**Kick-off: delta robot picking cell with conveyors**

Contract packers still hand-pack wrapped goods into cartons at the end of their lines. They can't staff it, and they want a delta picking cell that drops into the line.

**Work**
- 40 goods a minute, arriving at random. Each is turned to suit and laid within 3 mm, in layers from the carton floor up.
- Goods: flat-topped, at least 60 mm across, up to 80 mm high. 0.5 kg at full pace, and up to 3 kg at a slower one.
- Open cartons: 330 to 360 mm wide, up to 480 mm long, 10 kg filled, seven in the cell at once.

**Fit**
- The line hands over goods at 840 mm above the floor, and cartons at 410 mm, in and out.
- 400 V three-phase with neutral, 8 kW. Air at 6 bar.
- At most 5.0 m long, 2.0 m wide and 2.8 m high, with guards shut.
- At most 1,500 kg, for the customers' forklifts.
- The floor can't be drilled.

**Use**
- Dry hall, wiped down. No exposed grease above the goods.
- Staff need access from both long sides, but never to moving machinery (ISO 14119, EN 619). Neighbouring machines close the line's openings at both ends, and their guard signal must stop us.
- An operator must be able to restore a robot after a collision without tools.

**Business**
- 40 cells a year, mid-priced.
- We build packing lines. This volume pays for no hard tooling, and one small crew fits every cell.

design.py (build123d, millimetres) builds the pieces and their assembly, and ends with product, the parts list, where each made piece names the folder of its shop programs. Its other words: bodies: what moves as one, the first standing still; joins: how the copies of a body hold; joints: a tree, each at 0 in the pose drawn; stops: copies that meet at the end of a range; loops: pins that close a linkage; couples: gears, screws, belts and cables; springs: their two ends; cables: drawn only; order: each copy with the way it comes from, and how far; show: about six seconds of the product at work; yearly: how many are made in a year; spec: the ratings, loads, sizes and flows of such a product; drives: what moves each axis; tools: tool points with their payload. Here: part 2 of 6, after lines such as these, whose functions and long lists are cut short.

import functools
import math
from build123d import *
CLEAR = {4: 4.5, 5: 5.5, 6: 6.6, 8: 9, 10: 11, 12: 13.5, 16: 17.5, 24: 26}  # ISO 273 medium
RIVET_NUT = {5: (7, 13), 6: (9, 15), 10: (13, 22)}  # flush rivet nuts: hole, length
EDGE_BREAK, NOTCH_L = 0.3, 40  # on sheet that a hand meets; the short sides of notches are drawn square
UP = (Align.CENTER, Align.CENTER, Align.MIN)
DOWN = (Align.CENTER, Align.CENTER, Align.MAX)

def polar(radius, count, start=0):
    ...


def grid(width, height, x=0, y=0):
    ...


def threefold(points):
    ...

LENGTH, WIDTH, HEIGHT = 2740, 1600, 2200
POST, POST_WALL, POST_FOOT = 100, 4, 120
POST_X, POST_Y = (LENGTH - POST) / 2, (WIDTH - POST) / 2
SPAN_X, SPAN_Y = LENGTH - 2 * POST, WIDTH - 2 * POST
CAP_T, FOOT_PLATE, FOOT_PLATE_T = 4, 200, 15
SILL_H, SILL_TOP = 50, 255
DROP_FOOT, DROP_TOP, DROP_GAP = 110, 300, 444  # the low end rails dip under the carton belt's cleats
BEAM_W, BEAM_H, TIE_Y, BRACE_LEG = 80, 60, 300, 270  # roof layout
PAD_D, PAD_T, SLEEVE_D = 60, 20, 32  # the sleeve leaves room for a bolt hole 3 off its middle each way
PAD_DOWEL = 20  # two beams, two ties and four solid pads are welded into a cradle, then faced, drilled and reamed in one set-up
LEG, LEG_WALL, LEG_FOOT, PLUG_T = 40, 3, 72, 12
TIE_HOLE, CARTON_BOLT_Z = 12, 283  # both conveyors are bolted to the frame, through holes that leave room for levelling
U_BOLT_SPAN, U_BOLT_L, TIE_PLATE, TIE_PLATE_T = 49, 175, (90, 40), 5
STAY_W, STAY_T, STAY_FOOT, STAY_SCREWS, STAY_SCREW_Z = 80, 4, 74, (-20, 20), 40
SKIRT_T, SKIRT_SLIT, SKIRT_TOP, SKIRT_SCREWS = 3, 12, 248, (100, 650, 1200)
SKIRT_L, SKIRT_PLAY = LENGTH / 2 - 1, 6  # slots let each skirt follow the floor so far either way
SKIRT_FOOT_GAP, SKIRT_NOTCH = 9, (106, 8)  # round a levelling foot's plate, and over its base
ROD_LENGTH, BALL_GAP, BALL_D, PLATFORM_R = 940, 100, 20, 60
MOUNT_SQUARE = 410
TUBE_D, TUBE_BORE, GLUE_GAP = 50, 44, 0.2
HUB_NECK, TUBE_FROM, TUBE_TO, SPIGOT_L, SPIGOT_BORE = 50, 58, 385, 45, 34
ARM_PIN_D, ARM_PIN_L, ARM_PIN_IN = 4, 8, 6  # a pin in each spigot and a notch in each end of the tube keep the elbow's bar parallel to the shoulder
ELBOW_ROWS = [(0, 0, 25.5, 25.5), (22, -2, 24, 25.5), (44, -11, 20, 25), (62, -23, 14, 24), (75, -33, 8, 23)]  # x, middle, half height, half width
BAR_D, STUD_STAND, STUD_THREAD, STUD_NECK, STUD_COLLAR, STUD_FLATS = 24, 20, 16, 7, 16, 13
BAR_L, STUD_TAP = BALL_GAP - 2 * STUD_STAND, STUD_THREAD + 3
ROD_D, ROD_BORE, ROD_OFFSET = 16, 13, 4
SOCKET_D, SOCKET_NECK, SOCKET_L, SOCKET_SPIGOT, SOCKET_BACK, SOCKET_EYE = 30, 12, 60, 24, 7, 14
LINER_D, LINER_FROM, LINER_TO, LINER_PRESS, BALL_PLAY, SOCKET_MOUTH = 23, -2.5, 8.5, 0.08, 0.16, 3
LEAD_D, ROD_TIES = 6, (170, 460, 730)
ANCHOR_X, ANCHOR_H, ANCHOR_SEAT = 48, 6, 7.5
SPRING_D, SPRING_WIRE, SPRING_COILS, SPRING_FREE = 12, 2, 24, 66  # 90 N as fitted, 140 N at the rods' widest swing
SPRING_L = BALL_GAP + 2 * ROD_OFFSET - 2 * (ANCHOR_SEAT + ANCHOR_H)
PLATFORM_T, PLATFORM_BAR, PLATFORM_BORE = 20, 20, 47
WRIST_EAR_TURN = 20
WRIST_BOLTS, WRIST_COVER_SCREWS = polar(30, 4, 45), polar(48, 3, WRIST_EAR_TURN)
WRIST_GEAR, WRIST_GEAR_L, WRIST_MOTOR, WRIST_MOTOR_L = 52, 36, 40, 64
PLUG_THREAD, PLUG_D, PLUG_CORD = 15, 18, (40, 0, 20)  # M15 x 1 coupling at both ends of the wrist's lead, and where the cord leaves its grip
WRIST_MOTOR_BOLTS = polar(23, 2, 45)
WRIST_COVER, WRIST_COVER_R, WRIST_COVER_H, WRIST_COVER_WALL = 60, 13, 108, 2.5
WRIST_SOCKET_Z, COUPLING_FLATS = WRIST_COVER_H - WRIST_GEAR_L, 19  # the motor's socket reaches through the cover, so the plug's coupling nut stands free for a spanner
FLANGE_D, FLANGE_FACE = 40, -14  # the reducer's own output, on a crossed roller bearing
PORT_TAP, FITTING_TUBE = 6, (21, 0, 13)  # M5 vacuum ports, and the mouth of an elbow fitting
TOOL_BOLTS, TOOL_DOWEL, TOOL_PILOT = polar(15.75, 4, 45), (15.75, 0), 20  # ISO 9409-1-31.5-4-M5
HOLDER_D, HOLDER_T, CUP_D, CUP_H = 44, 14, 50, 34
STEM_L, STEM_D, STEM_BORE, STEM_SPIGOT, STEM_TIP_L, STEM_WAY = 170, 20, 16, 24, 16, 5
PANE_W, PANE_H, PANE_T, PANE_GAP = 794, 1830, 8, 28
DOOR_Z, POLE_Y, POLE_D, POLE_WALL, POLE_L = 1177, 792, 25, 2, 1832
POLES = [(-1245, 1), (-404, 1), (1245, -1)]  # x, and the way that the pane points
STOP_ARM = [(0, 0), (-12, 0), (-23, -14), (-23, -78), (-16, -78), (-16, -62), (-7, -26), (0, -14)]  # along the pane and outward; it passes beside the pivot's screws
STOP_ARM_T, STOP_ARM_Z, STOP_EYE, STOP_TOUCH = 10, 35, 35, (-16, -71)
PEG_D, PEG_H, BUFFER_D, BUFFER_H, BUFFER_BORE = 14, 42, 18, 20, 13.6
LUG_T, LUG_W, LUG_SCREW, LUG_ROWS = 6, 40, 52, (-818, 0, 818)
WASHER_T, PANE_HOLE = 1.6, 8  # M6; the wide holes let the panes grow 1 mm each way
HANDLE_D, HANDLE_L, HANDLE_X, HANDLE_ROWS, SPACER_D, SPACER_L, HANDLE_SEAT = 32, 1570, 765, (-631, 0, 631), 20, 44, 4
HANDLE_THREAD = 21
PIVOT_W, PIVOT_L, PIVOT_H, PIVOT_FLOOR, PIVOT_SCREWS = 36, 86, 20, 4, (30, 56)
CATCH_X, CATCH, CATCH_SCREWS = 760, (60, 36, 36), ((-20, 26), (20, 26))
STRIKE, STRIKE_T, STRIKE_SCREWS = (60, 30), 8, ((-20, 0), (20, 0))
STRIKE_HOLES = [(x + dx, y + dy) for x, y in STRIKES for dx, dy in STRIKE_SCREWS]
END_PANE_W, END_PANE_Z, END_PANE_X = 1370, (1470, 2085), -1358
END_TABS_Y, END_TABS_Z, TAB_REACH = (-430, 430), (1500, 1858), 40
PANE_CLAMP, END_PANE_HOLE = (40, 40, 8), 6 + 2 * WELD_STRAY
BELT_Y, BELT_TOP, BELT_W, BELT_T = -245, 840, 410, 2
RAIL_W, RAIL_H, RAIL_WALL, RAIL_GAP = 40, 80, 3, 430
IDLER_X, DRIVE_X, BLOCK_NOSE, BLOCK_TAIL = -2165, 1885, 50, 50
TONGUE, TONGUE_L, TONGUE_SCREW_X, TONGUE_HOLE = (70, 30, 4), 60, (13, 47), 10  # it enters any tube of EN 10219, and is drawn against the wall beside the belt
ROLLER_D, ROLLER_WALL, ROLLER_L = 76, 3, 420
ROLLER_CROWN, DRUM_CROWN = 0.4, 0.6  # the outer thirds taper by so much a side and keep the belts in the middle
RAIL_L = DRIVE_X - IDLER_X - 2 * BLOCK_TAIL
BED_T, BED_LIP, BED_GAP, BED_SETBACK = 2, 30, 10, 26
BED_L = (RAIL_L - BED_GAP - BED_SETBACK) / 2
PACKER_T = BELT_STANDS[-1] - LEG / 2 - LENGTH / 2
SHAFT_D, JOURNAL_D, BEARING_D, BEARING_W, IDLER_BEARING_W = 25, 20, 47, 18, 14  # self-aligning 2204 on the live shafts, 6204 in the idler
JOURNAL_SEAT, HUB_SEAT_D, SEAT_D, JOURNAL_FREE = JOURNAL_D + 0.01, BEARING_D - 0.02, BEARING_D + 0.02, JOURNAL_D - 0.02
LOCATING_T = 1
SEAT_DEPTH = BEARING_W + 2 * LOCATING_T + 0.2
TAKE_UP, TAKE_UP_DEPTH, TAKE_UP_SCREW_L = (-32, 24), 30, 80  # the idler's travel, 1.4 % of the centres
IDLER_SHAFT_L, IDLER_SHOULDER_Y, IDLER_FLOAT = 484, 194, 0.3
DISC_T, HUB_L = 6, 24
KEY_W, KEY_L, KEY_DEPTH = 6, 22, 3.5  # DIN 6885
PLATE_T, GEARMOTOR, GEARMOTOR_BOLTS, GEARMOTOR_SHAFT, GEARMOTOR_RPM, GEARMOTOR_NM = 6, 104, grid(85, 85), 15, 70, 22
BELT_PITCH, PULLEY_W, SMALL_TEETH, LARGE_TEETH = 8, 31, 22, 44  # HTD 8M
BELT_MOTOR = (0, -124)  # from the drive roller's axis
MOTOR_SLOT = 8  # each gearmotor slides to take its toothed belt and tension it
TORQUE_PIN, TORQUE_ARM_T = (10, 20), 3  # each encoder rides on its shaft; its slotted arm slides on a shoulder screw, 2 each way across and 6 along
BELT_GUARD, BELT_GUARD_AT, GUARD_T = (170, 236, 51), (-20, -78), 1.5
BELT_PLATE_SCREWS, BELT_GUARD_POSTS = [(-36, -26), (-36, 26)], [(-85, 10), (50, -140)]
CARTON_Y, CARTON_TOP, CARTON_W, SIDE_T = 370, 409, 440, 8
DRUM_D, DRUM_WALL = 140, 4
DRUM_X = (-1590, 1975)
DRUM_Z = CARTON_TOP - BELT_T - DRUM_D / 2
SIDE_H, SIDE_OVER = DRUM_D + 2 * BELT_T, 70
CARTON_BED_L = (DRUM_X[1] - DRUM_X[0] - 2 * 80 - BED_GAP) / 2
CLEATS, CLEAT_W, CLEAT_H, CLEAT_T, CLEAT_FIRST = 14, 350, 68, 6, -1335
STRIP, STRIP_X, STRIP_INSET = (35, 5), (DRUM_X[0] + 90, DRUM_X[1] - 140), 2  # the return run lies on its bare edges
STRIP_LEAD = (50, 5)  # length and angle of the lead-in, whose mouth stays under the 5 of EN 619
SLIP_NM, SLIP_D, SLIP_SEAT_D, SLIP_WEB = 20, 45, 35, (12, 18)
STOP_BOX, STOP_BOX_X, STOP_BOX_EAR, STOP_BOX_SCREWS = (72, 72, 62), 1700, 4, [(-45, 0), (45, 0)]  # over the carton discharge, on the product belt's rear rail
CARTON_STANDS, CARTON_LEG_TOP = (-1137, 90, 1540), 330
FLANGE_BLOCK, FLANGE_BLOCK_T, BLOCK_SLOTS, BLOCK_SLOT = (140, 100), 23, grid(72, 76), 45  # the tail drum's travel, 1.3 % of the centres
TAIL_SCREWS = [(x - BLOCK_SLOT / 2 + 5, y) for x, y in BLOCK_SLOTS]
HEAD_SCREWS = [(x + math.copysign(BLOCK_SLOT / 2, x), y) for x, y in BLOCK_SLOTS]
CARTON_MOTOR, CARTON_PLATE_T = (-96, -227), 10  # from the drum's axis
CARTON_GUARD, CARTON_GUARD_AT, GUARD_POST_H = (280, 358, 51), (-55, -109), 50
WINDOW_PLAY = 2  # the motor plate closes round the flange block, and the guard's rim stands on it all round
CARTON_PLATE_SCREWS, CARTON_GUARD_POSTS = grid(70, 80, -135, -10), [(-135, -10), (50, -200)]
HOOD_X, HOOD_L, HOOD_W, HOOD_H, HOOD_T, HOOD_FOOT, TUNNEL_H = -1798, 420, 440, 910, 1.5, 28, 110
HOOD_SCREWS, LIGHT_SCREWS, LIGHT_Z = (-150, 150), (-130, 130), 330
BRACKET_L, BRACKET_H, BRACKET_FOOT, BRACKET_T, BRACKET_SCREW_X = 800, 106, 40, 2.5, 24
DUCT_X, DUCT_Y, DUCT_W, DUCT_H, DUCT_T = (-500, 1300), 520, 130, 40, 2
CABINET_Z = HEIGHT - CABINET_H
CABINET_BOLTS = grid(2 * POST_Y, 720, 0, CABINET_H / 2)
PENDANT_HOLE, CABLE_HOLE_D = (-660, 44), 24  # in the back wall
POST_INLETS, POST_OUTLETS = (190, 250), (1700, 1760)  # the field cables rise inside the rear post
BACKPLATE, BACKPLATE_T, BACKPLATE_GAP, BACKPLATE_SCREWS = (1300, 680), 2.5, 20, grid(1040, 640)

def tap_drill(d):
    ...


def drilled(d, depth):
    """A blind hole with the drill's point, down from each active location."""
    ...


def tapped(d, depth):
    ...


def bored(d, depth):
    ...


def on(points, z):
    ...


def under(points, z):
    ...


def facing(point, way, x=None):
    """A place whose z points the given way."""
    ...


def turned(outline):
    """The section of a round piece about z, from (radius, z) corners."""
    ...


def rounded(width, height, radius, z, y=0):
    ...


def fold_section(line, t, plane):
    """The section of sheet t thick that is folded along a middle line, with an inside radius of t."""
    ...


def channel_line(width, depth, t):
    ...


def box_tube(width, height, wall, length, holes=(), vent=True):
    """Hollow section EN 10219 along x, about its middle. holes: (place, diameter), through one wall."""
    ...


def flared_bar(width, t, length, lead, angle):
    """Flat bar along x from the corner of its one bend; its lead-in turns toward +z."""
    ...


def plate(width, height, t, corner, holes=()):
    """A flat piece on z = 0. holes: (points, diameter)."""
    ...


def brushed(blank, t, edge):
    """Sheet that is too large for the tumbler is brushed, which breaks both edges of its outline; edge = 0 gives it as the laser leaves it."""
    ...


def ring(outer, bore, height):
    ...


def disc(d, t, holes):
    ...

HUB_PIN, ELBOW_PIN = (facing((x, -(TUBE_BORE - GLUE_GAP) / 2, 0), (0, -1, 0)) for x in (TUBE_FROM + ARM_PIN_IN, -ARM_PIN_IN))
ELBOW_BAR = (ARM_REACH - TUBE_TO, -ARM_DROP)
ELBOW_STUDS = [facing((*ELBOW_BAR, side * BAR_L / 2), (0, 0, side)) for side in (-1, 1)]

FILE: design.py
def elbow_nose(stock=0):
    """The drooping nose with its cross bar; x = 0 is the end of the tube."""
    with BuildPart() as nose:
        for x, middle, high, wide in ELBOW_ROWS:
            with BuildSketch(Plane.YZ.offset(x)):
                with Locations((middle, 0)):
                    Ellipse(high, wide + 0.01)
        loft()
        for way in (1, -1):
            with Locations(facing((*ELBOW_BAR, 0), (0, 0, way))):
                Cone(BAR_D / 2 + 1, BAR_D / 2 - stock / 30, BAR_L / 2 + stock, align=UP)
    return nose.part


def make_elbow():
    with BuildPart() as elbow:
        add(elbow_nose())
        with Locations(facing((0, 0, 0), (-1, 0, 0))):
            Cylinder((TUBE_BORE - GLUE_GAP) / 2, SPIGOT_L, align=UP)
        chamfer(elbow.faces().sort_by(Axis.X)[0].edge(), 0.8)
        with Locations(facing((-SPIGOT_L, 0, 0), (-1, 0, 0))):
            bored(SPIGOT_BORE, SPIGOT_L + 10)
        with Locations(*ELBOW_STUDS):
            tapped(10, STUD_TAP)
        with Locations(ELBOW_PIN):
            bored(ARM_PIN_D - 0.02, ARM_PIN_L)
    return elbow.part


# Ball joint; the origin is the ball's middle, and z points away from the other rod
STUD_END, STUD_CONE = -STUD_STAND - STUD_THREAD, -13
STUD_TAIL = [(4, STUD_END), (5, STUD_END + 1), (5, -STUD_STAND), (STUD_COLLAR / 2, -STUD_STAND), (STUD_COLLAR / 2, -16)]
STUD_RELIEF = (7.8, 3)


def ball_section(ball, neck, shank, radius):
    """Half the section of a ball on a neck that runs to -z, with the neck's corners rounded."""
    throat = (neck / 2, -math.sqrt(ball**2 - neck**2) / 2)
    with BuildSketch(Plane.XZ) as section:
        with BuildLine():
            ThreePointArc((0, ball / 2), (ball / 2, 0), throat)
            Polyline(throat, *shank, (0, shank[-1][1]), (0, ball / 2))
        make_face()
        for corner in (throat, shank[0]):
            fillet(section.vertices().sort_by_distance(corner)[0], radius)
    return section.sketch


def stud_section(ball=BALL_D):
    return ball_section(ball, STUD_NECK, [(STUD_NECK / 2, STUD_CONE), *STUD_TAIL[::-1]], 1.5)


def make_ball_stud():
    with BuildPart() as stud:
        revolve(stud_section(), Axis.Z)
        with Locations((0, 0, -STUD_STAND)):
            bored(STUD_COLLAR, STUD_RELIEF[1])
            Cylinder(STUD_RELIEF[0] / 2, STUD_RELIEF[1], align=DOWN)
            with GridLocations(0, STUD_FLATS + 4, 1, 2):
                Box(STUD_COLLAR, 4, STUD_STAND + STUD_CONE, align=UP, mode=Mode.SUBTRACT)
    return stud.part


def make_liner():
    r, ball, eye = (LINER_D + LINER_PRESS) / 2, (BALL_D + BALL_PLAY) / 2, SOCKET_EYE / 2 - 0.5
    with BuildPart() as liner:
        revolve(turned([(ball, 0), (ball, LINER_FROM + 0.4), (ball + 0.4, LINER_FROM), (r, LINER_FROM), (r, LINER_TO - 0.3), (r - 0.3, LINER_TO), (eye, LINER_TO), (eye, 0)]), Axis.Z)
        Sphere(ball, arc_size1=0, align=UP, mode=Mode.SUBTRACT)
    return liner.part


SOCKET_END, SPIGOT_R = -SOCKET_L - SOCKET_SPIGOT, (ROD_BORE - GLUE_GAP) / 2
SOCKET_TAIL = [(SPIGOT_R - 1, SOCKET_END), (SPIGOT_R, SOCKET_END + 1), (SPIGOT_R, -SOCKET_L), (ROD_D / 2, -SOCKET_L), (ROD_D / 2, -31)]
SOCKET_FACE, SOCKET_FLAT_END = -SOCKET_MOUTH - ROD_OFFSET, -20


def socket_section():
    return ball_section(SOCKET_D, SOCKET_NECK, [(SOCKET_NECK / 2, -23), *SOCKET_TAIL[::-1]], 3)


def make_socket():
    """The rod runs to -z from the ball's level; the cup opens to -x."""
    with BuildPart() as socket:
        revolve(socket_section(), Axis.Z)
        for x, way in ((SOCKET_FACE, -1), (SOCKET_BACK, 1)):
            with Locations((x + way * 10, 0, SOCKET_FLAT_END)):
                Box(20, 2 * SOCKET_D, 2 * SOCKET_D, align=UP, mode=Mode.SUBTRACT)
        with Locations(facing((SOCKET_FACE, 0, 0), (-1, 0, 0))):
            bored(LINER_D, LINER_TO + SOCKET_MOUTH)
            bored(SOCKET_EYE, SOCKET_D)
        with Locations(facing((-ROD_D / 2, 0, -ANCHOR_X), (-1, 0, 0))):
            bored(8, ROD_D / 2 - ANCHOR_SEAT)
            tapped(4, 10)
    return socket.part


def make_rod():
    return ring(ROD_D, ROD_BORE, ROD_LENGTH - 2 * SOCKET_L)


def make_spring_anchor():
    """The spring's hook passes through the eye of its flat end."""
    eye = ANCHOR_H - 0.6
    with BuildPart() as anchor:
        Cylinder(3.8, 2, align=UP)
        Cylinder(2, 8, align=DOWN)
        with BuildSketch(Plane.YZ):
            with Locations((0, eye)):
                Circle(3)
                Rectangle(6, eye, align=(Align.CENTER, Align.MAX))
                Circle(1.6, mode=Mode.SUBTRACT)
        extrude(amount=1, both=True)
    return anchor.part


def make_rod_spring():
    return ring(SPRING_D, SPRING_D - 2 * SPRING_WIRE, SPRING_L)


# Platform and wrist


def platform_outline():
    out, inner, half = PLATFORM_R + PLATFORM_BAR / 2, PLATFORM_R - PLATFORM_BAR / 2, BAR_L / 2
    with BuildSketch() as outline:
        Polygon(*threefold([(inner - 2, -half), (out, -half), (out, half), (inner - 2, half), tuple(Vector(44, 0).rotate(Axis.Z, 60))[:2]]), align=None)
        by_radius = outline.vertices().sort_by_distance((0, 0, 0))
        fillet(by_radius[:3], 20)
        fillet(outline.vertices().sort_by_distance((0, 0, 0))[-6:], 2)
    return outline.sketch


PLATFORM_STUDS = [Rot(0, 0, turn) * facing((PLATFORM_R, side * BAR_L / 2, 0), (0, side, 0)) for turn in (0, 120, 240) for side in (-1, 1)]
PLATFORM_PORT = facing((PLATFORM_R + PLATFORM_BAR / 2, 0, 0), (1, 0, 0))
PLATFORM_OUTLET = facing((PLATFORM_R, 0, -PLATFORM_T / 2), (0, 0, -1), (0, -1, 0))
PORT_DEPTH = PLATFORM_T / 2 + 2


def make_platform():
    with BuildPart() as platform:
        extrude(platform_outline(), amount=PLATFORM_T / 2, both=True)
        Hole(PLATFORM_BORE / 2)
        chamfer(platform.edges().filter_by(GeomType.CIRCLE).filter_by(lambda e: abs(e.radius - PLATFORM_BORE / 2) < 0.01), 0.5)
        with on(WRIST_BOLTS + WRIST_COVER_SCREWS, PLATFORM_T / 2):
            tapped(4, 10)
        with Locations(*PLATFORM_STUDS):
            tapped(10, STUD_TAP)
        with Locations(PLATFORM_PORT, PLATFORM_OUTLET):
            bored(5, PORT_TAP)
            drilled(tap_drill(5), PORT_DEPTH)
    return platform.part


def make_wrist_reducer():  # z = 0 is the platform's top
    with BuildPart() as case:
        extrude(rounded(WRIST_GEAR, WRIST_GEAR, 8, 0), amount=6)
        Cylinder(20, WRIST_GEAR_L, align=UP)
        with BuildSketch(Plane.XY.offset(WRIST_GEAR_L)):
            SlotCenterToCenter(46, 6.6, rotation=45)
        extrude(amount=-9)
        Cylinder(PLATFORM_BORE / 2 - 0.02, PLATFORM_T, align=DOWN)
        with on(WRIST_BOLTS, 6):
            bored(CLEAR[4], 6)
        with on(WRIST_MOTOR_BOLTS, WRIST_GEAR_L):
            bored(4, 9)
        with Locations((0, 0, WRIST_GEAR_L)):
            bored(30.04, 3)
            bored(12.1, WRIST_GEAR_L)
        for d, top, bottom in ((30.1, 18, -2), (43.1, -2, -12), (FLANGE_D + 0.1, -12, -PLATFORM_T)):
            with Locations((0, 0, top)):
                bored(d, top - bottom)
    return case.part


def make_wrist_shaft():  # planet carrier and tool flange in one
    face, r = FLANGE_FACE - PLATFORM_T / 2, FLANGE_D / 2
    with BuildPart() as shaft:
        revolve(turned([(0, face + 3), (TOOL_PILOT / 2, face + 3), (TOOL_PILOT / 2, face + 0.5), (TOOL_PILOT / 2 + 0.5, face), (r - 0.5, face), (r, face + 0.5), (r, -11.95),
                        (21.5, -11.95), (21.5, -2.05), (15, -2.05), (15, 17.95), (0, 17.95)]), Axis.Z)
        with under(TOOL_BOLTS, face):
            bored(5, 10)
        with under([TOOL_DOWEL], face):
            bored(5, 6)
    return shaft.part


def make_wrist_sun():
    with BuildPart() as sun:
        revolve(turned([(0, 18.3), (6, 18.3), (6, WRIST_GEAR_L - 4), (4, WRIST_GEAR_L - 4), (4, 21), (0, 21)]), Axis.Z)
        with Locations((4, 0, 21)):
            Box(2.2, 2, 13, align=UP, mode=Mode.SUBTRACT)
    return sun.part


def make_wrist_motor():
    with BuildPart() as motor:
        extrude(rounded(WRIST_MOTOR, WRIST_MOTOR, 2, 0), amount=WRIST_MOTOR_L)
        with on(grid(WRIST_MOTOR, WRIST_MOTOR), 5):
            Cylinder(10, WRIST_MOTOR_L, align=UP, mode=Mode.SUBTRACT)
        Cylinder(15, 2.5, align=DOWN)
        Cylinder(PLUG_THREAD / 2, WRIST_SOCKET_Z + 10, align=UP)
        with on(WRIST_MOTOR_BOLTS, 5):
            bored(CLEAR[4], 5)
        with Locations((0, 0, 46)):
            bored(8.1, 50)
            bored(21, 36)
    return motor.part


def make_wrist_rotor():
    with BuildPart() as rotor:
        revolve(turned([(0, -15), (4, -15), (4, 10.1), (10, 10.1), (10, 45.9), (0, 45.9)]), Axis.Z)
        with Locations((4, 0, -14)):
            Box(1.6, 2, 9, align=UP)
    return rotor.part


def make_wrist_cover():
    wall = WRIST_COVER_WALL
    with BuildPart() as cover:
        extrude(rounded(WRIST_COVER, WRIST_COVER, WRIST_COVER_R, 0), amount=WRIST_COVER_H)
        fillet(cover.edges().group_by(Axis.Z)[-1], 6)
        with BuildSketch():
            with PolarLocations(36, 3, WRIST_EAR_TURN):
                SlotCenterToCenter(24, 12)
        extrude(amount=4)
        extrude(rounded(WRIST_COVER - 2 * wall, WRIST_COVER - 2 * wall, WRIST_COVER_R - wall, 0), amount=WRIST_COVER_H - wall, mode=Mode.SUBTRACT)
        with on(WRIST_COVER_SCREWS, 4):
            bored(CLEAR[4], 4)
        with Locations((0, 0, WRIST_COVER_H)):
            bored(PLUG_THREAD + 1, wall)
    return cover.part


HOLDER_OUTSIDE = [(TOOL_PILOT / 2 - 0.5, 2.5), (TOOL_PILOT / 2 - 0.02, 2), (TOOL_PILOT / 2 - 0.02, 0), (HOLDER_D / 2 - 0.5, 0), (HOLDER_D / 2, -0.5), (HOLDER_D / 2, 1 - HOLDER_T), (HOLDER_D / 2 - 1, -HOLDER_T)]
HOLDER_PORT_Z, HOLDER_PORT_Y, CUP_THREAD = -6, HOLDER_D / 2 - 1, 10  # M10 x 1 cup spigot


def stem_spigot(root, sign):
    """The spigot that the stem's tube is bonded on, from its root to its end."""
    r, end = (STEM_BORE - GLUE_GAP) / 2, root + sign * STEM_SPIGOT
    return [(r, root), (r, end - sign), (r - 1, end)]


def cup_seat():
    drilled(CUP_THREAD - 1, 11)
    bored(CUP_THREAD, 8)


def tool_holder(outline):
    """It fits the wrist's flange, and takes the vacuum in at its side."""
    with BuildPart() as holder:
        revolve(turned([(0, outline[0][1]), *outline, (0, outline[-1][1])]), Axis.Z)
        with under(TOOL_BOLTS, -HOLDER_T):
            bored(9.5, 6)
            bored(CLEAR[5], HOLDER_T)
        with Locations(facing((0, HOLDER_D / 2, HOLDER_PORT_Z), (0, 1, 0))):
            bored(10, HOLDER_D / 2 - HOLDER_PORT_Y)
            bored(5, 8)
            bored(tap_drill(5), HOLDER_D / 2)
        with on([TOOL_DOWEL], 0):
            drilled(4.8, 8)
            bored(4.98, 6)
    return holder.part


STEM_WAY_DEPTH = STEM_SPIGOT + HOLDER_T + HOLDER_PORT_Z + 3
STEM_TIP_OUTSIDE = [*stem_spigot(0, 1)[::-1], (STEM_D / 2, 0), (STEM_D / 2, -STEM_TIP_L)]


def make_stem_holder():
    with BuildPart() as holder:
        add(tool_holder(HOLDER_OUTSIDE + stem_spigot(-HOLDER_T, -1)))
        with under([(0, 0)], -HOLDER_T - STEM_SPIGOT):
            drilled(STEM_WAY, STEM_WAY_DEPTH)
    return holder.part


def make_stem_tube():
    return ring(STEM_D, STEM_BORE, STEM_L - STEM_TIP_L)


def make_stem_tip():  # z = 0 is the end of the tube
    with BuildPart() as tip:
        revolve(turned([(STEM_WAY / 2, STEM_SPIGOT), *STEM_TIP_OUTSIDE, (STEM_WAY / 2, -STEM_TIP_L)]), Axis.Z)
        with under([(0, 0)], -STEM_TIP_L):
            cup_seat()
    return tip.part


def make_suction_cup():
    r = CUP_D / 2
    with BuildPart() as cup:
        revolve(turned([(2, 6), (CUP_THREAD / 2, 6), (CUP_THREAD / 2, 0), (10, 0), (10, -6), (16, -11), (20, -20), (r, 1 - CUP_H), (r, -CUP_H),
                        (r - 1.5, -CUP_H), (17.5, -21), (13, -13), (2, -11)]), Axis.Z)
    return cup.part


def make_hose_elbow():
    with BuildPart() as fitting:
        revolve(turned([(0, -4), (2.5, -4), (2.5, 0), (4.5, 0), (4.5, 4), (6.4, 4), (6.4, 18), (5, 19.4), (0, 19.4)]), Axis.Z)
        with Locations(facing(FITTING_TUBE, (1, 0, 0))):
            Cylinder(6, FITTING_TUBE[0], align=DOWN)
            bored(LEAD_D, 17)
            bored(2.4, FITTING_TUBE[0])
        with under([(0, 0)], -4):
            bored(2.5, FITTING_TUBE[2] + 6)
    return fitting.part


def make_hose_nipple():
    with BuildPart() as nipple:
        revolve(turned([(1.2, -4), (2.5, -4), (2.5, 0), (4, 0), (4, 2), (5.5, 3), (5.5, 17), (3, 17), (3, 6), (1.2, 6)]), Axis.Z)
    return nipple.part


# Frame; tubes lie along x


def wall_holes(points, height, side, d):
    return [(facing((x, y, side * height / 2), (0, 0, side)), d) for x, y in points]


def flank_holes(points, width, sides, d):
    return [(facing((x, side * width / 2, z), (0, side, 0)), d) for side in sides for x, z in points]


def door_holes(side, height):
    """Rivet nuts of the pivot blocks and catches, from the middle of a front sill or rail."""
    pivots = [(x, POST_Y - POLE_Y + y) for x, _ in POLES for y in PIVOT_SCREWS]
    catches = [(x + way * CATCH_X + dx, POST_Y - POLE_Y + dy) for x, way in POLES for dx, dy in CATCH_SCREWS]
    return wall_holes(pivots, height, side, RIVET_NUT[6][0]) + wall_holes(catches, height, side, RIVET_NUT[5][0])


LOW_RAIL_L = SPAN_Y / 2 + CARTON_Y - DROP_GAP / 2 - LEG - CAP_T
LOW_STUB_L = SPAN_Y / 2 - CARTON_Y - DROP_GAP / 2 - LEG - CAP_T
POST_L = HEIGHT - POST_FOOT
BELT_LEG_L = BELT_TOP - RAIL_H - LEG_FOOT - PLUG_T
CABINET_POST_HOLES = wall_holes([(CABINET_Z + z - POST_FOOT - POST_L / 2, 0) for y, z in CABINET_BOLTS if y > 0], POST, 1, RIVET_NUT[10][0])
CABLE_POST_HOLES = wall_holes([(z - POST_FOOT - POST_L / 2, 0) for z in POST_INLETS + POST_OUTLETS], POST, 1, CABLE_HOLE_D)
BELT_MIDDLE, RAIL_BOTTOM = (IDLER_X + DRIVE_X) / 2, BELT_TOP - RAIL_H
HOOD_HOLES = wall_holes([(HOOD_X + x - BELT_MIDDLE, 0) for x in HOOD_SCREWS], RAIL_H, 1, RIVET_NUT[5][0])
TONGUE_POINTS = [(side * (RAIL_L / 2 - x), 0) for side in (-1, 1) for x in TONGUE_SCREW_X]
STAY_RAIL_HOLES = wall_holes([(x - POST_X - BELT_MIDDLE, 0) for x in STAY_SCREWS], RAIL_H, -1, RIVET_NUT[6][0])
STOP_BOX_HOLES = flank_holes([(STOP_BOX_X + x - BELT_MIDDLE, z) for x, z in STOP_BOX_SCREWS], RAIL_W, [1], RIVET_NUT[5][0])
STAY_POST_HOLES = flank_holes([(RAIL_BOTTOM + STAY_SCREW_Z - POST_FOOT - POST_L / 2, x) for x in STAY_SCREWS], POST, [1], RIVET_NUT[6][0])
BELT_LEGS_Y, U_BOLT_LEGS = [BELT_Y + side * (RAIL_GAP + RAIL_W) / 2 for side in (-1, 1)], [(-U_BOLT_SPAN / 2, 0), (U_BOLT_SPAN / 2, 0)]
U_BOLT_HOLES = flank_holes([(y + dy - (LOW_RAIL_L - SPAN_Y) / 2, 0) for y in BELT_LEGS_Y for dy, _ in U_BOLT_LEGS], POST, (-1, 1), TIE_HOLE)
SLEEVE_HOLES = [hole for side in (-1, 1) for hole in wall_holes([(-MOUNT_SQUARE / 2, 0), (MOUNT_SQUARE / 2, 0)], BEAM_H, side, SLEEVE_D + 0.5)]
SKIRT_HOLES = flank_holes([(side * x, 0) for side in (-1, 1) for x in SKIRT_SCREWS], POST, [-1], RIVET_NUT[6][0])
# width, height, wall, length, holes
TUBES = {
    "Post": (POST, POST, POST_WALL, POST_L, []),
    "Stay post": (POST, POST, POST_WALL, POST_L, STAY_POST_HOLES),
    "Cabinet post": (POST, POST, POST_WALL, POST_L, CABINET_POST_HOLES),
    "Cable post": (POST, POST, POST_WALL, POST_L, CABINET_POST_HOLES + CABLE_POST_HOLES),
    "Front rail": (POST, POST, POST_WALL, SPAN_X, door_holes(-1, POST)),
    "Rear rail": (POST, POST, POST_WALL, SPAN_X, door_holes(1, POST)),
    "Front sill": (POST, SILL_H, POST_WALL, SPAN_X, door_holes(1, SILL_H) + SKIRT_HOLES),
    "Rear sill": (POST, SILL_H, POST_WALL, SPAN_X, door_holes(-1, SILL_H) + SKIRT_HOLES),
    "Cross rail": (POST, POST, POST_WALL, SPAN_Y, []),
    "Low rail": (POST, POST, POST_WALL, LOW_RAIL_L, []),
    "Outfeed rail": (POST, POST, POST_WALL, LOW_RAIL_L, U_BOLT_HOLES),
    "Low stub": (POST, POST, POST_WALL, LOW_STUB_L, []),
    "Drop post": (LEG, LEG, LEG_WALL, DROP_TOP - DROP_FOOT, flank_holes([(CARTON_BOLT_Z - (DROP_TOP + DROP_FOOT) / 2, 0)], LEG, (-1, 1), TIE_HOLE)),
    "Low tie": (LEG, LEG, LEG_WALL, DROP_GAP, []),
    "Robot beam": (BEAM_W, BEAM_H, POST_WALL, SPAN_Y, wall_holes([(DUCT_Y, 0)], BEAM_H, 1, RIVET_NUT[6][0]) + SLEEVE_HOLES),
    "Tie beam": (BEAM_W, BEAM_H, POST_WALL, MOUNT_SQUARE - BEAM_W, wall_holes([(BRACKET_SCREW_X, 0)], BEAM_H, 1, RIVET_NUT[6][0])),
    "Belt rail": (RAIL_W, RAIL_H, RAIL_WALL, RAIL_L, HOOD_HOLES + STAY_RAIL_HOLES + flank_holes(TONGUE_POINTS, RAIL_W, [1], TONGUE_HOLE)),
    "Rear belt rail": (RAIL_W, RAIL_H, RAIL_WALL, RAIL_L, HOOD_HOLES + STOP_BOX_HOLES + flank_holes(TONGUE_POINTS, RAIL_W, [-1], TONGUE_HOLE)),
    "Belt leg": (LEG, LEG, LEG_WALL, BELT_LEG_L, []),
    "Belt tie": (LEG, LEG, LEG_WALL, RAIL_GAP, []),
    "Carton leg": (LEG, LEG, LEG_WALL, CARTON_LEG_TOP - LEG_FOOT - PLUG_T, []),
    "Carton tie": (LEG, LEG, LEG_WALL, CARTON_W, []),
    "Backplate rail": (LEG, BACKPLATE_GAP, LEG_WALL, BACKPLATE[1], wall_holes([(z, 0) for y, z in BACKPLATE_SCREWS if y > 0], BACKPLATE_GAP, 1, RIVET_NUT[6][0])),
}


def make_post():
    return box_tube(*TUBES["Post"])


def make_stay_post():
    return box_tube(*TUBES["Stay post"])


def make_cabinet_post():
    return box_tube(*TUBES["Cabinet post"])


def make_cable_post():
    return box_tube(*TUBES["Cable post"])


def make_front_rail():
    return box_tube(*TUBES["Front rail"])


def make_rear_rail():
    return box_tube(*TUBES["Rear rail"])


def make_front_sill():
    return box_tube(*TUBES["Front sill"])


def make_rear_sill():
    return box_tube(*TUBES["Rear sill"])


def make_cross_rail():
    return box_tube(*TUBES["Cross rail"])


def make_low_rail():
    return box_tube(*TUBES["Low rail"])


def make_outfeed_rail():
    return box_tube(*TUBES["Outfeed rail"])


def make_low_stub():
    return box_tube(*TUBES["Low stub"])


def make_drop_post():
    return box_tube(*TUBES["Drop post"], vent=False)


def make_low_tie():
    return box_tube(*TUBES["Low tie"])


def make_robot_beam():
    return box_tube(*TUBES["Robot beam"])


def make_tie_beam():
    return box_tube(*TUBES["Tie beam"])


def make_belt_rail():
    return box_tube(*TUBES["Belt rail"], vent=False)


def make_rear_belt_rail():
    return box_tube(*TUBES["Rear belt rail"], vent=False)


def make_belt_leg():
    return box_tube(*TUBES["Belt leg"])


def make_belt_tie():
    return box_tube(*TUBES["Belt tie"])


def make_carton_leg():
    return box_tube(*TUBES["Carton leg"], vent=False)


def make_carton_tie():
    return box_tube(*TUBES["Carton tie"])


def make_backplate_rail():
    return box_tube(*TUBES["Backplate rail"], vent=False)


BRACE_L = BRACE_LEG * math.sqrt(2)


def make_corner_brace():
    with BuildPart() as brace:
        add(box_tube(BEAM_W, BEAM_H, POST_WALL, BRACE_L + 2 * BEAM_W))
        for side in (-1, 1):
            split(bisect_by=Plane(origin=(side * BRACE_L / 2, 0, 0), z_dir=(side, 1, 0)), keep=Keep.BOTTOM)
    return brace.part


def make_tube_cap():
    return plate(POST, POST, CAP_T, 2 * POST_WALL)


def make_foot_plate():
    return plate(FOOT_PLATE, FOOT_PLATE, FOOT_PLATE_T, 8, [([(0, 0)], CLEAR[24])])


PAD_L = PAD_T + BEAM_H + 4
PAD_OUTSIDE = [(SLEEVE_D / 2 - 1, PAD_L), (SLEEVE_D / 2, PAD_L - 1), (SLEEVE_D / 2, PAD_T), (PAD_D / 2, PAD_T), (PAD_D / 2, 0)]


def make_robot_pad():  # its sleeve keeps the bolt from crushing the beam
    with BuildPart() as pad:
        revolve(turned([(CLEAR[12] / 2, PAD_L), *PAD_OUTSIDE, (CLEAR[12] / 2, 0)]), Axis.Z)
        with under([(PAD_DOWEL, 0)], 0):
            drilled(7.8, 15)
            bored(8.05, 12)
    return pad.part


def make_tie_plate():
    return plate(*TIE_PLATE, TIE_PLATE_T, 3, [(U_BOLT_LEGS, CLEAR[8])])


def make_leg_packer():
    return plate(*TIE_PLATE, PACKER_T, 3, [(U_BOLT_LEGS, TIE_HOLE)])


def make_u_bolt():  # z = 0 is the back of the leg
    half = U_BOLT_SPAN / 2
    with BuildPart() as bolt:
        with BuildLine(Plane.XZ):
            FilletPolyline((-half, U_BOLT_L), (-half, -4), (half, -4), (half, U_BOLT_L), radius=9)
        with BuildSketch(Plane.XY.offset(U_BOLT_L)):
            with Locations((-half, 0)):
                Circle(4)
        sweep()
    return bolt.part


STAY_REACH = SPAN_Y / 2 + BELT_LEGS_Y[0]


def make_rail_stay():  # from the post's face to the underside of the belt's front rail
    with BuildPart() as stay:
        extrude(fold_section([(STAY_T / 2, STAY_FOOT), (STAY_T / 2, -STAY_T / 2), (STAY_REACH + RAIL_W / 2, -STAY_T / 2)], STAY_T, Plane.YZ), amount=STAY_W / 2, both=True)
        with BuildSketch(Plane.XZ):
            with Locations(*[(x, STAY_SCREW_Z) for x in STAY_SCREWS]):
                SlotCenterToCenter(16, CLEAR[6], rotation=90)
        with BuildSketch():
            with Locations(*[(x, STAY_REACH) for x in STAY_SCREWS]):
                SlotCenterToCenter(10, CLEAR[6])
        extrude(amount=STAY_T, both=True, mode=Mode.SUBTRACT)
    return stay.part


def make_skirt(edge=EDGE_BREAK):
    """It covers half of a long side, and passes round a levelling foot; x runs to the cell's end, and y up."""
    height, middle = SKIRT_TOP - SKIRT_SLIT, (SKIRT_TOP + SKIRT_SLIT) / 2
    with BuildPart() as skirt:
        add(brushed(plate(SKIRT_L, height, SKIRT_T, 0), SKIRT_T, edge))
        with BuildSketch():
            with Locations(*[(x - (LENGTH - SKIRT_L) / 2, SILL_TOP - SILL_H / 2 - middle) for x in SKIRT_SCREWS]):
                SlotCenterToCenter(2 * SKIRT_PLAY, CLEAR[8], rotation=90)
            with Locations((SKIRT_L / 2, POST_FOOT - FOOT_PLATE_T / 2 - middle)):
                Rectangle(POST + FOOT_PLATE + 2 * SKIRT_FOOT_GAP, FOOT_PLATE_T + 2 * SKIRT_FOOT_GAP)
            with Locations((SKIRT_L / 2, -height / 2)):
                Rectangle(2 * SKIRT_NOTCH[0], 2 * SKIRT_NOTCH[1])
        extrude(amount=SKIRT_T, mode=Mode.SUBTRACT)
    return skirt.part


def make_leg_plug():
    return plate(LEG, LEG, PLUG_T, 2 * LEG_WALL, [([(0, 0)], CLEAR[16])])


def make_earth_stud():
    with BuildPart() as stud:
        Cylinder(6, 10, align=UP)
        Cylinder(3, 16, align=UP)
    return stud.part


def cone_foot(base, stem, height):
    r = base / 2
    with BuildPart() as foot:
        revolve(turned([(0, 0), (r, 0), (r, 0.07 * base), (0.85 * r, 0.1 * base), (0.45 * r, 0.2 * base), (0.3 * r, 0.32 * base), (stem / 2, 0.34 * base), (stem / 2, height), (0, height)]), Axis.Z)
    return foot.part


def make_frame_foot():
    return cone_foot(134, 24, 160)


def make_carton_foot():
    return cone_foot(96, 16, 110)


def make_belt_foot():
    with BuildPart() as foot:
        revolve(turned([(0, 0), (40, 0), (42, 2), (42, 18), (38, 22), (8, 22), (8, 10), (0, 10)]), Axis.Z)
    return foot.part


def make_belt_foot_stem():
    with BuildPart() as stem:
        revolve(turned([(0, 10), (8, 10), (8, 109), (7, 110), (0, 110)]), Axis.Z)
    return stem.part

# Doors; x runs from the pole along the pane, y up, z outward


def make_door_pane():
    middle = PANE_GAP + PANE_W / 2
    return plate(PANE_W, PANE_H, PANE_T, 10, [([(LUG_SCREW - middle, y) for y in LUG_ROWS], PANE_HOLE), ([(HANDLE_X - middle, y) for y in HANDLE_ROWS], CLEAR[8]),
                                              ([(x - middle, y) for x, y in STRIKE_HOLES], PANE_HOLE)])


def make_door_pole():
    return ring(POLE_D, POLE_D - 2 * POLE_WALL, POLE_L)


def tab(reach, t, thread):
    """A round-ended weld tab; the hole is the origin, and the root lies at x = -reach."""
    with BuildPart() as lug:
        with BuildSketch():
            Circle(LUG_W / 2)
            Rectangle(reach, LUG_W, align=(Align.MAX, Align.CENTER))
            Circle(thread / 2, mode=Mode.SUBTRACT)
        extrude(amount=t)
    return lug.part


def make_door_lug():
    return tab(LUG_SCREW - POLE_D / 2, LUG_T, 6)


def make_pane_tab():
    return tab(TAB_REACH, LUG_T, 6)


def make_handle_bar():
    with BuildPart() as bar:
        Cylinder(HANDLE_D / 2, HANDLE_L)
        with Locations(*HANDLE_HOLES):
            bored(SPACER_D + 0.5, HANDLE_SEAT)
            tapped(8, HANDLE_THREAD)
    return bar.part


HANDLE_HOLES = [facing((HANDLE_D / 2, 0, z), (1, 0, 0)) for z in HANDLE_ROWS]


def make_handle_spacer():
    with BuildPart() as spacer:
        Cylinder(SPACER_D / 2, SPACER_L, align=UP)
        chamfer(spacer.edges().filter_by(GeomType.CIRCLE), 0.5)
        Hole(CLEAR[8] / 2)
    return spacer.part


def make_handle_screw():
    with BuildPart() as screw:
        revolve(turned([(0, -65), (4, -65), (4, 0), (15, 0), (15, 7), (12, 10), (0, 10)]), Axis.Z)
        with BuildSketch(Plane.XY.offset(10)):
            RegularPolygon(2.5, 6, major_radius=False)
        extrude(amount=-5, mode=Mode.SUBTRACT)
    return screw.part


def pivot_outline():
    with BuildSketch() as outline:
        with Locations((0, (PIVOT_L - PIVOT_W) / 2)):
            SlotOverall(PIVOT_L, PIVOT_W, rotation=90)
    return outline.sketch


def make_pivot_block():
    with BuildPart() as block:
        extrude(pivot_outline(), amount=PIVOT_H)
        with Locations((0, 0, PIVOT_H)):
            bored(POLE_D + 0.3, PIVOT_H - PIVOT_FLOOR)
        with on([(0, y) for y in PIVOT_SCREWS], PIVOT_H):
            bored(CLEAR[6], PIVOT_H)
    return block.part


def make_stop_arm():
    with BuildPart() as arm:
        with BuildSketch():
            Polygon(*STOP_ARM, align=None)
            Circle(STOP_EYE / 2)
            Circle(POLE_D / 2 + 0.15, mode=Mode.SUBTRACT)
        extrude(amount=STOP_ARM_T)
    return arm.part


def make_stop_peg():
    with BuildPart() as peg:
        Cylinder(PEG_D / 2, PEG_H, align=UP)
    return peg.part


def make_peg_buffer():  # z = 0 is the peg's top
    with BuildPart() as cap:
        revolve(turned([(BUFFER_BORE / 2, 2 - BUFFER_H), (BUFFER_D / 2, 2 - BUFFER_H), (BUFFER_D / 2, 1), (BUFFER_D / 2 - 1, 2), (0, 2), (0, 0), (BUFFER_BORE / 2, 0)]), Axis.Z)
    return cap.part


def make_door_catch():
    """A guard lock; the door switch at the top is another of the same kind; y = 0 is the line of the poles."""
    width, depth, height = CATCH
    with BuildPart() as catch:
        with Locations((0, STRIKE_T - LUG_T / 2 + depth / 2)):
            Box(width, depth, height, align=UP)
        fillet(catch.edges().filter_by(Axis.Z), 3)
        with on(CATCH_SCREWS, height):
            bored(CLEAR[5], height)
    return catch.part


def make_door_strike():
    return plate(*STRIKE, STRIKE_T, 2, [(STRIKE_SCREWS, 6)])


def make_strike_screw():  # the ramps that let a driver turn it one way only are left off
    with BuildPart() as screw:
        revolve(turned([(0, -16), (3, -16), (3, 0), (6, 0), (6, 1.5), (4, 3.5), (0, 3.5)]), Axis.Z)
        with Locations((0, 0, 3.5)):
            Box(12, 1.6, 1.6, align=DOWN, mode=Mode.SUBTRACT)
    return screw.part


END_TABS = [(y, HEIGHT - POST - TAB_REACH, -90) for y in END_TABS_Y] + [(side * (SPAN_Y / 2 - TAB_REACH), z, 90 + 90 * side) for side in (-1, 1) for z in END_TABS_Z]  # y, z, heading


def make_end_pane():
    low, high = END_PANE_Z
    return plate(END_PANE_W, high - low, PANE_T, 10, [([(y, z - (low + high) / 2) for y, z, _ in END_TABS], END_PANE_HOLE)])


def make_pane_clamp():
    return plate(*PANE_CLAMP, 5, [([(0, 0)], CLEAR[6])])


# Conveyors; on rollers, blocks and drives z runs across the belt and y up


def bed(width, length):
    with BuildPart() as tray:
        extrude(fold_section(channel_line(width, BED_LIP, BED_T), BED_T, Plane.YZ), amount=length / 2, both=True)
    return tray.part


def make_belt_bed():
    return bed(RAIL_GAP, BED_L)


def make_carton_bed():
    return bed(CARTON_W - 2 * SIDE_T, CARTON_BED_L)


TONGUE_Z = RAIL_WALL + TONGUE[1] / 2
TONGUE_SCREWS = [facing((-BLOCK_TAIL - x, 0, RAIL_WALL), (0, 0, -1)) for x in TONGUE_SCREW_X]


def block_outline():
    with BuildSketch() as outline:
        with Locations(((BLOCK_NOSE - BLOCK_TAIL) / 2, 0)):
            Rectangle(BLOCK_NOSE + BLOCK_TAIL, RAIL_H)
        fillet(outline.vertices().group_by(Axis.X)[-1], 8)
    return outline.sketch


def end_block():
    """z = 0 faces the belt; the tongue at -x plugs into the rail."""
    with BuildPart() as block:
        extrude(block_outline(), amount=RAIL_W)
        with BuildSketch(Plane.YZ.offset(-BLOCK_TAIL)):
            with Locations((0, TONGUE_Z)):
                RectangleRounded(*TONGUE)
        extrude(amount=-TONGUE_L)
        chamfer(block.edges().group_by(Axis.X)[0], 1)
        with Locations(*TONGUE_SCREWS):
            tapped(8, 16)
    return block.part


TAKE_UP_SCREW_Z = (IDLER_SHAFT_L - RAIL_GAP) / 2 - 11


def take_up_slot():
    with BuildSketch() as slot:
        SlotCenterPoint((sum(TAKE_UP) / 2, 0), (TAKE_UP[1], 0), JOURNAL_D + 0.2)
    return slot.sketch


def make_take_up_block():
    with BuildPart() as block:
        add(end_block())
        extrude(take_up_slot(), amount=TAKE_UP_DEPTH, mode=Mode.SUBTRACT)
        with Locations(facing((BLOCK_NOSE, 0, TAKE_UP_SCREW_Z), (1, 0, 0))):
            bored(15, 9)
            bored(CLEAR[8], BLOCK_NOSE)
    return block.part


ENCODER_SCREW = (-36, 26)


def make_bearing_block():
    with BuildPart() as block:
        add(end_block())
        with Locations((0, 0, RAIL_W)):
            bored(SEAT_D, SEAT_DEPTH)
            bored(40, RAIL_W)
            Cone(SEAT_D / 2 - 0.1, SEAT_D / 2 + 0.6, 0.7, align=DOWN, mode=Mode.SUBTRACT)
        with on(BELT_PLATE_SCREWS, RAIL_W):
            tapped(8, 18)
    return block.part


def crown_line(d, crown):
    return [(d / 2 - crown, 0), (d / 2, ROLLER_L / 3), (d / 2, 2 * ROLLER_L / 3), (d / 2 - crown, ROLLER_L)]


def crowned_shell(d, wall, crown):
    with BuildPart() as shell:
        revolve(turned([*crown_line(d, crown), (d / 2 - wall, ROLLER_L), (d / 2 - wall, 0)]), Axis.Z)
    return shell.part


def make_roller_shell():
    return crowned_shell(ROLLER_D, ROLLER_WALL, ROLLER_CROWN)


def make_drum_shell():
    return crowned_shell(DRUM_D, DRUM_WALL, DRUM_CROWN)


def roller_end(bore):
    """Its two holes vent the roller in welding and drain it in plating."""
    return disc(bore - 0.4, DISC_T, [([(0, 0)], SHAFT_D + 0.2), (polar(bore / 2 - 11.3, 2), 10)])


def make_roller_disc():
    return roller_end(ROLLER_D - 2 * ROLLER_WALL)


def make_drum_disc():
    return roller_end(DRUM_D - 2 * DRUM_WALL)


IDLER_HUB_R, IDLER_SEAT = ROLLER_D / 2 - ROLLER_WALL - 0.2, ROLLER_L / 2 - IDLER_SHOULDER_Y - IDLER_FLOAT
IDLER_HUB_BORE = [(HUB_SEAT_D / 2 + 0.6, 0), (HUB_SEAT_D / 2, -0.6), (HUB_SEAT_D / 2, -IDLER_SEAT), (20, -IDLER_SEAT), (20, -HUB_L)]


def make_idler_hub():
    with BuildPart() as hub:
        revolve(turned([(IDLER_HUB_R, 0), *IDLER_HUB_BORE, (IDLER_HUB_R - 1, -HUB_L), (IDLER_HUB_R, 1 - HUB_L)]), Axis.Z)
    return hub.part


def journal(shoulder, end):
    """A live shaft has a press seat for its bearing, and beyond it pulley and encoder slide on; the idler's bearings slide on too."""
    free, seat = JOURNAL_FREE / 2, JOURNAL_SEAT / 2
    step = [(free, shoulder)] if shoulder == IDLER_SHOULDER_Y else [(free, shoulder + BEARING_W + 1), (seat, shoulder + BEARING_W), (seat, shoulder)]
    return [(free - 1, end), (free, end - 1), *step, (SHAFT_D / 2, shoulder)]


BELT_PULLEY_Y, CARTON_PULLEY_Y = RAIL_GAP / 2 + RAIL_W + PLATE_T + 11, CARTON_W / 2 + FLANGE_BLOCK_T + 2
ROLLER_SHOULDER_Y, DRUM_SHOULDER_Y = RAIL_GAP / 2 + RAIL_W - LOCATING_T - BEARING_W, CARTON_W / 2 + LOCATING_T
# shoulder, front end, rear end, start of the pulley
SHAFTS = {
    "Idler shaft": (IDLER_SHOULDER_Y, IDLER_SHAFT_L / 2, IDLER_SHAFT_L / 2, None),
    "Roller shaft": (ROLLER_SHOULDER_Y, BELT_PULLEY_Y + PULLEY_W, RAIL_GAP / 2 + RAIL_W + 30, BELT_PULLEY_Y),
    "Drum shaft": (DRUM_SHOULDER_Y, CARTON_PULLEY_Y + PULLEY_W, CARTON_W / 2 + FLANGE_BLOCK_T + 30, CARTON_PULLEY_Y),
    "Tail shaft": (DRUM_SHOULDER_Y, CARTON_W / 2 + FLANGE_BLOCK_T, CARTON_W / 2 + FLANGE_BLOCK_T, None),
}
IDLER_HOLES = [facing((-JOURNAL_D / 2, 0, side * (RAIL_GAP / 2 + TAKE_UP_SCREW_Z)), (-1, 0, 0)) for side in (-1, 1)]


def roller_shaft(shoulder, front, rear, pulley):
    with BuildPart() as shaft:
        revolve(turned([(0, front), *journal(shoulder, front), *[(r, -z) for r, z in journal(shoulder, rear)[::-1]], (0, -rear)]), Axis.Z)
        if pulley:
            with BuildSketch(Plane.YZ.offset(JOURNAL_D / 2)):
                with Locations((0, pulley + PULLEY_W / 2)):
                    SlotOverall(KEY_L, KEY_W, rotation=90)
            extrude(amount=-KEY_DEPTH, mode=Mode.SUBTRACT)
    return shaft.part


def make_idler_shaft():
    with BuildPart() as shaft:
        add(roller_shaft(*SHAFTS["Idler shaft"]))
        with Locations(*IDLER_HOLES):
            bored(8, JOURNAL_D)
    return shaft.part


def make_roller_shaft():
    return roller_shaft(*SHAFTS["Roller shaft"])


def make_drum_shaft():
    return roller_shaft(*SHAFTS["Drum shaft"])


def make_tail_shaft():
    return roller_shaft(*SHAFTS["Tail shaft"])


def make_shaft_key():  # DIN 6885 A 6 x 6 x 22
    with BuildPart() as key:
        with BuildSketch():
            SlotOverall(KEY_L, KEY_W)
        extrude(amount=KEY_W)
    return key.part


def pulley_radius(teeth):
    return teeth * BELT_PITCH / (2 * math.pi) - 0.7


def pulley_grub(bore):
    return facing((-bore / 2 - 8, 0, PULLEY_W - 4), (-1, 0, 0))


def pulley(teeth, bore, key):
    r = pulley_radius(teeth)
    with BuildPart() as wheel:
        with BuildSketch():
            Circle(r)
            with PolarLocations(r - 0.8, teeth):
                Circle(2.6, mode=Mode.SUBTRACT)
        extrude(amount=PULLEY_W - 8)
        with Locations((0, 0, 0), (0, 0, PULLEY_W - 9)):
            Cylinder(r + 3, 1, align=UP)
        Cylinder(bore / 2 + 8, PULLEY_W, align=UP)
        Hole(bore / 2)
        with Locations((bore / 2, 0, 0)):
            Box(key - 0.4, key, PULLEY_W, align=UP, mode=Mode.SUBTRACT)
        with Locations(pulley_grub(bore)):
            bored(5, 10)
    return wheel.part


def make_drum_pulley():  # its web lies between the slip hub's linings
    with BuildPart() as wheel:
        add(pulley(LARGE_TEETH, JOURNAL_D, KEY_W))
        Hole(SLIP_SEAT_D / 2)
        with Locations((0, 0, PULLEY_W)):
            bored(SLIP_D + 4, PULLEY_W - SLIP_WEB[1])
        with under([(0, 0)], 0):
            bored(SLIP_D + 4, SLIP_WEB[0])
    return wheel.part


def make_slip_hub():  # flange, linings, disc springs and locked nut are drawn as one
    bore, r, seat, (low, high) = JOURNAL_D / 2, SLIP_D / 2, SLIP_SEAT_D / 2, SLIP_WEB
    with BuildPart() as hub:
        revolve(turned([(bore, 0), (r, 0), (r, low), (seat, low), (seat, high), (r, high), (r, PULLEY_W - 8), (bore + 8, PULLEY_W - 8), (bore + 8, PULLEY_W), (bore, PULLEY_W)]), Axis.Z)
        with Locations((bore, 0, 0)):
            Box(KEY_W - 0.4, KEY_W, PULLEY_W, align=UP, mode=Mode.SUBTRACT)
        with Locations(pulley_grub(JOURNAL_D)):
            bored(5, 10)
    return hub.part


def belt_loop(first, second, distance, t, width):
    """A belt round two wheels of these radii, the second at y = -distance."""
    lean = math.asin((first - second) / distance)
    with BuildPart() as belt:
        with BuildSketch():
            for grow, mode in ((t, Mode.ADD), (0, Mode.SUBTRACT)):
                a, b = first + grow, second + grow
                top, low = Vector(a * math.cos(lean), -a * math.sin(lean)), Vector(b * math.cos(lean), -distance - b * math.sin(lean))
                with BuildLine():
                    ThreePointArc(top, (0, a), (-top.X, top.Y))
                    Line((-top.X, top.Y), (-low.X, low.Y))
                    ThreePointArc((-low.X, low.Y), (0, -distance - b), low)
                    Line(low, top)
                make_face(mode=mode)
        extrude(amount=width / 2, both=True)
    return belt.part


def make_product_belt():
    return belt_loop(ROLLER_D / 2, ROLLER_D / 2, DRIVE_X - IDLER_X, BELT_T, BELT_W)


def make_carton_belt():
    """The origin is the tail drum's axis."""
    run, r = DRUM_X[1] - DRUM_X[0], DRUM_D / 2 + BELT_T
    pitch, first = (2 * run + 2 * math.pi * r) / CLEATS, CLEAT_FIRST - DRUM_X[0]
    ways = [first + k * pitch for k in range(CLEATS)]
    with BuildPart() as belt:
        with BuildSketch():
            with Locations((run / 2, 0)):
                SlotCenterToCenter(run, 2 * r)
                SlotCenterToCenter(run, DRUM_D, mode=Mode.SUBTRACT)
        extrude(amount=BELT_W / 2, both=True)
        with BuildSketch():
            with Locations(*[(s, r + CLEAT_H / 2) if s < run else (2 * run + math.pi * r - s, -r - CLEAT_H / 2) for s in ways]):
                Rectangle(CLEAT_T, CLEAT_H)
        extrude(amount=CLEAT_W / 2, both=True)
    return belt.part


def make_return_strip():
    return flared_bar(*STRIP, STRIP_X[1] - STRIP_X[0], *STRIP_LEAD)


def make_stop_box():
    width, height, depth = STOP_BOX
    with BuildPart() as box:
        extrude(rounded(width, height, 6, 0), amount=depth)
        fillet(box.edges().group_by(Axis.Z)[-1], 3)
        with BuildSketch():
            SlotCenterPoint((0, 0), STOP_BOX_SCREWS[1], 18)
        extrude(amount=STOP_BOX_EAR)
        with Locations(STOP_BOX_GLAND):
            Cylinder(8, 16, align=DOWN)
        with on(STOP_BOX_SCREWS, STOP_BOX_EAR):
            bored(CLEAR[5], STOP_BOX_EAR)
        with Locations((0, 0, depth)):
            bored(22, 20)
    return box.part


STOP_BOX_GLAND = facing((0, -STOP_BOX[1] / 2 - 16, STOP_BOX[2] / 2), (0, -1, 0))


def make_gearmotor():  # z = 0 is the mounting face
    with BuildPart() as motor:
        extrude(rounded(GEARMOTOR, GEARMOTOR, 8, 0), amount=-90)
        with Locations((0, 0, -90)):
            Cylinder(50, 150, align=DOWN)
        with Locations((-62, 0, -130)):
            Box(30, 60, 70)
        Cylinder(20, 2, align=UP)
        with on(GEARMOTOR_BOLTS, 0):
            bored(8, 18)
        with Locations((0, 0, 2)):
            bored(GEARMOTOR_SHAFT + 0.1, 20)
        with Locations((0, 0, -18)):
            bored(60, 16)
    return motor.part


def make_gearmotor_shaft():
    r = GEARMOTOR_SHAFT / 2
    with BuildPart() as shaft:
        revolve(turned([(0, -33.9), (29.5, -33.9), (29.5, -18.1), (r, -18.1), (r, 54.5), (r - 0.5, 55), (0, 55)]), Axis.Z)
        with Locations((r, 0, 24)):
            Box(4, 5, 25, align=UP)
    return shaft.part


def motor_plate(t, guard, middle, motor, screws, posts, window):
    with BuildPart() as piece:
        with BuildSketch():
            with Locations(middle):
                RectangleRounded(guard[0], guard[1], 4)
            add(window, mode=Mode.SUBTRACT)
            with Locations(motor):
                SlotCenterToCenter(MOTOR_SLOT, 42, rotation=90, mode=Mode.SUBTRACT)
                with Locations(*GEARMOTOR_BOLTS):
                    SlotCenterToCenter(MOTOR_SLOT, CLEAR[8], rotation=90, mode=Mode.SUBTRACT)
            for points, d in ((screws, CLEAR[8]), (posts, 5)):
                with Locations(*points):
                    Circle(d / 2, mode=Mode.SUBTRACT)
        extrude(amount=t)
    return piece.part


def make_belt_motor_plate():
    return motor_plate(PLATE_T, BELT_GUARD, BELT_GUARD_AT, BELT_MOTOR, BELT_PLATE_SCREWS, BELT_GUARD_POSTS, Circle(16))


def make_carton_motor_plate(edge=EDGE_BREAK):
    window = rounded(*(size + 2 * WINDOW_PLAY for size in FLANGE_BLOCK), 8 + WINDOW_PLAY, 0)
    blank = motor_plate(CARTON_PLATE_T, CARTON_GUARD, CARTON_GUARD_AT, CARTON_MOTOR, CARTON_PLATE_SCREWS, CARTON_GUARD_POSTS, window)
    return brushed(blank, CARTON_PLATE_T, edge)


def pan(width, height, depth, holes, edge):
    """A guard with four folded sides, open to +z."""
    with BuildPart() as guard:
        for across, along, plane in ((width, height, Plane.XZ), (height, width, Plane.YZ)):
            channel = extrude(fold_section(channel_line(across, depth, GUARD_T), GUARD_T, plane), amount=along / 2 - 2 * GUARD_T, both=True, mode=Mode.PRIVATE)
            add(brushed(channel, GUARD_T, edge))
        with on(holes, GUARD_T):
            bored(CLEAR[5], GUARD_T)
    return guard.part


def make_belt_guard(edge=EDGE_BREAK):
    return pan(*BELT_GUARD, [(x - BELT_GUARD_AT[0], BELT_GUARD_AT[1] - y) for x, y in BELT_GUARD_POSTS], edge)


def make_carton_guard(edge=EDGE_BREAK):
    return pan(*CARTON_GUARD, [(x - CARTON_GUARD_AT[0], CARTON_GUARD_AT[1] - y) for x, y in CARTON_GUARD_POSTS], edge)


def make_encoder_case():
    pin, out = Vector(ENCODER_SCREW), Vector(ENCODER_SCREW).normalized()
    with BuildPart() as case:
        revolve(turned([(14.05, 11), (29, 11), (29, 44), (0, 44), (0, 34), (16.1, 34), (16.1, 30), (14.05, 30)]), Axis.Z)
        with BuildSketch(Plane.XY.offset(11)):
            SlotCenterPoint(pin - out * 5, pin + out * 2, 22)
            SlotCenterPoint(pin, pin + out * 2, TORQUE_PIN[0] + 0.05, mode=Mode.SUBTRACT)
        extrude(amount=TORQUE_ARM_T)
    return case.part


def make_torque_pin():  # ISO 7379
    d, length = TORQUE_PIN
    with BuildPart() as screw:
        revolve(turned([(0, -13), (4, -13), (4, 0), (d / 2, 0), (d / 2, length), (8, length), (8, length + 6), (7, length + 7), (0, length + 7)]), Axis.Z)
        with BuildSketch(Plane.XY.offset(length + 7)):
            RegularPolygon(2.5, 6, major_radius=False)
        extrude(amount=-4, mode=Mode.SUBTRACT)
    return screw.part


ENCODER_GRUB = facing((JOURNAL_D / 2 + 8, 0, 5.5), (1, 0, 0))


def make_encoder_hub():
    with BuildPart() as hub:
        revolve(turned([(JOURNAL_D / 2, 1), (18, 1), (18, 10), (14, 10), (14, 30.1), (16, 30.1), (16, 33.9), (JOURNAL_D / 2, 33.9)]), Axis.Z)
        with Locations(ENCODER_GRUB):
            bored(5, 10)
    return hub.part


SIDE_L = DRUM_X[1] - DRUM_X[0] + 2 * SIDE_OVER
SIDE_TAPS = [*TAIL_SCREWS, *[(DRUM_X[1] - DRUM_X[0] + x, y) for x, y in HEAD_SCREWS + CARTON_PLATE_SCREWS],
             *[(side * POST_X - DRUM_X[0], CARTON_BOLT_Z - DRUM_Z) for side in (-1, 1)]]
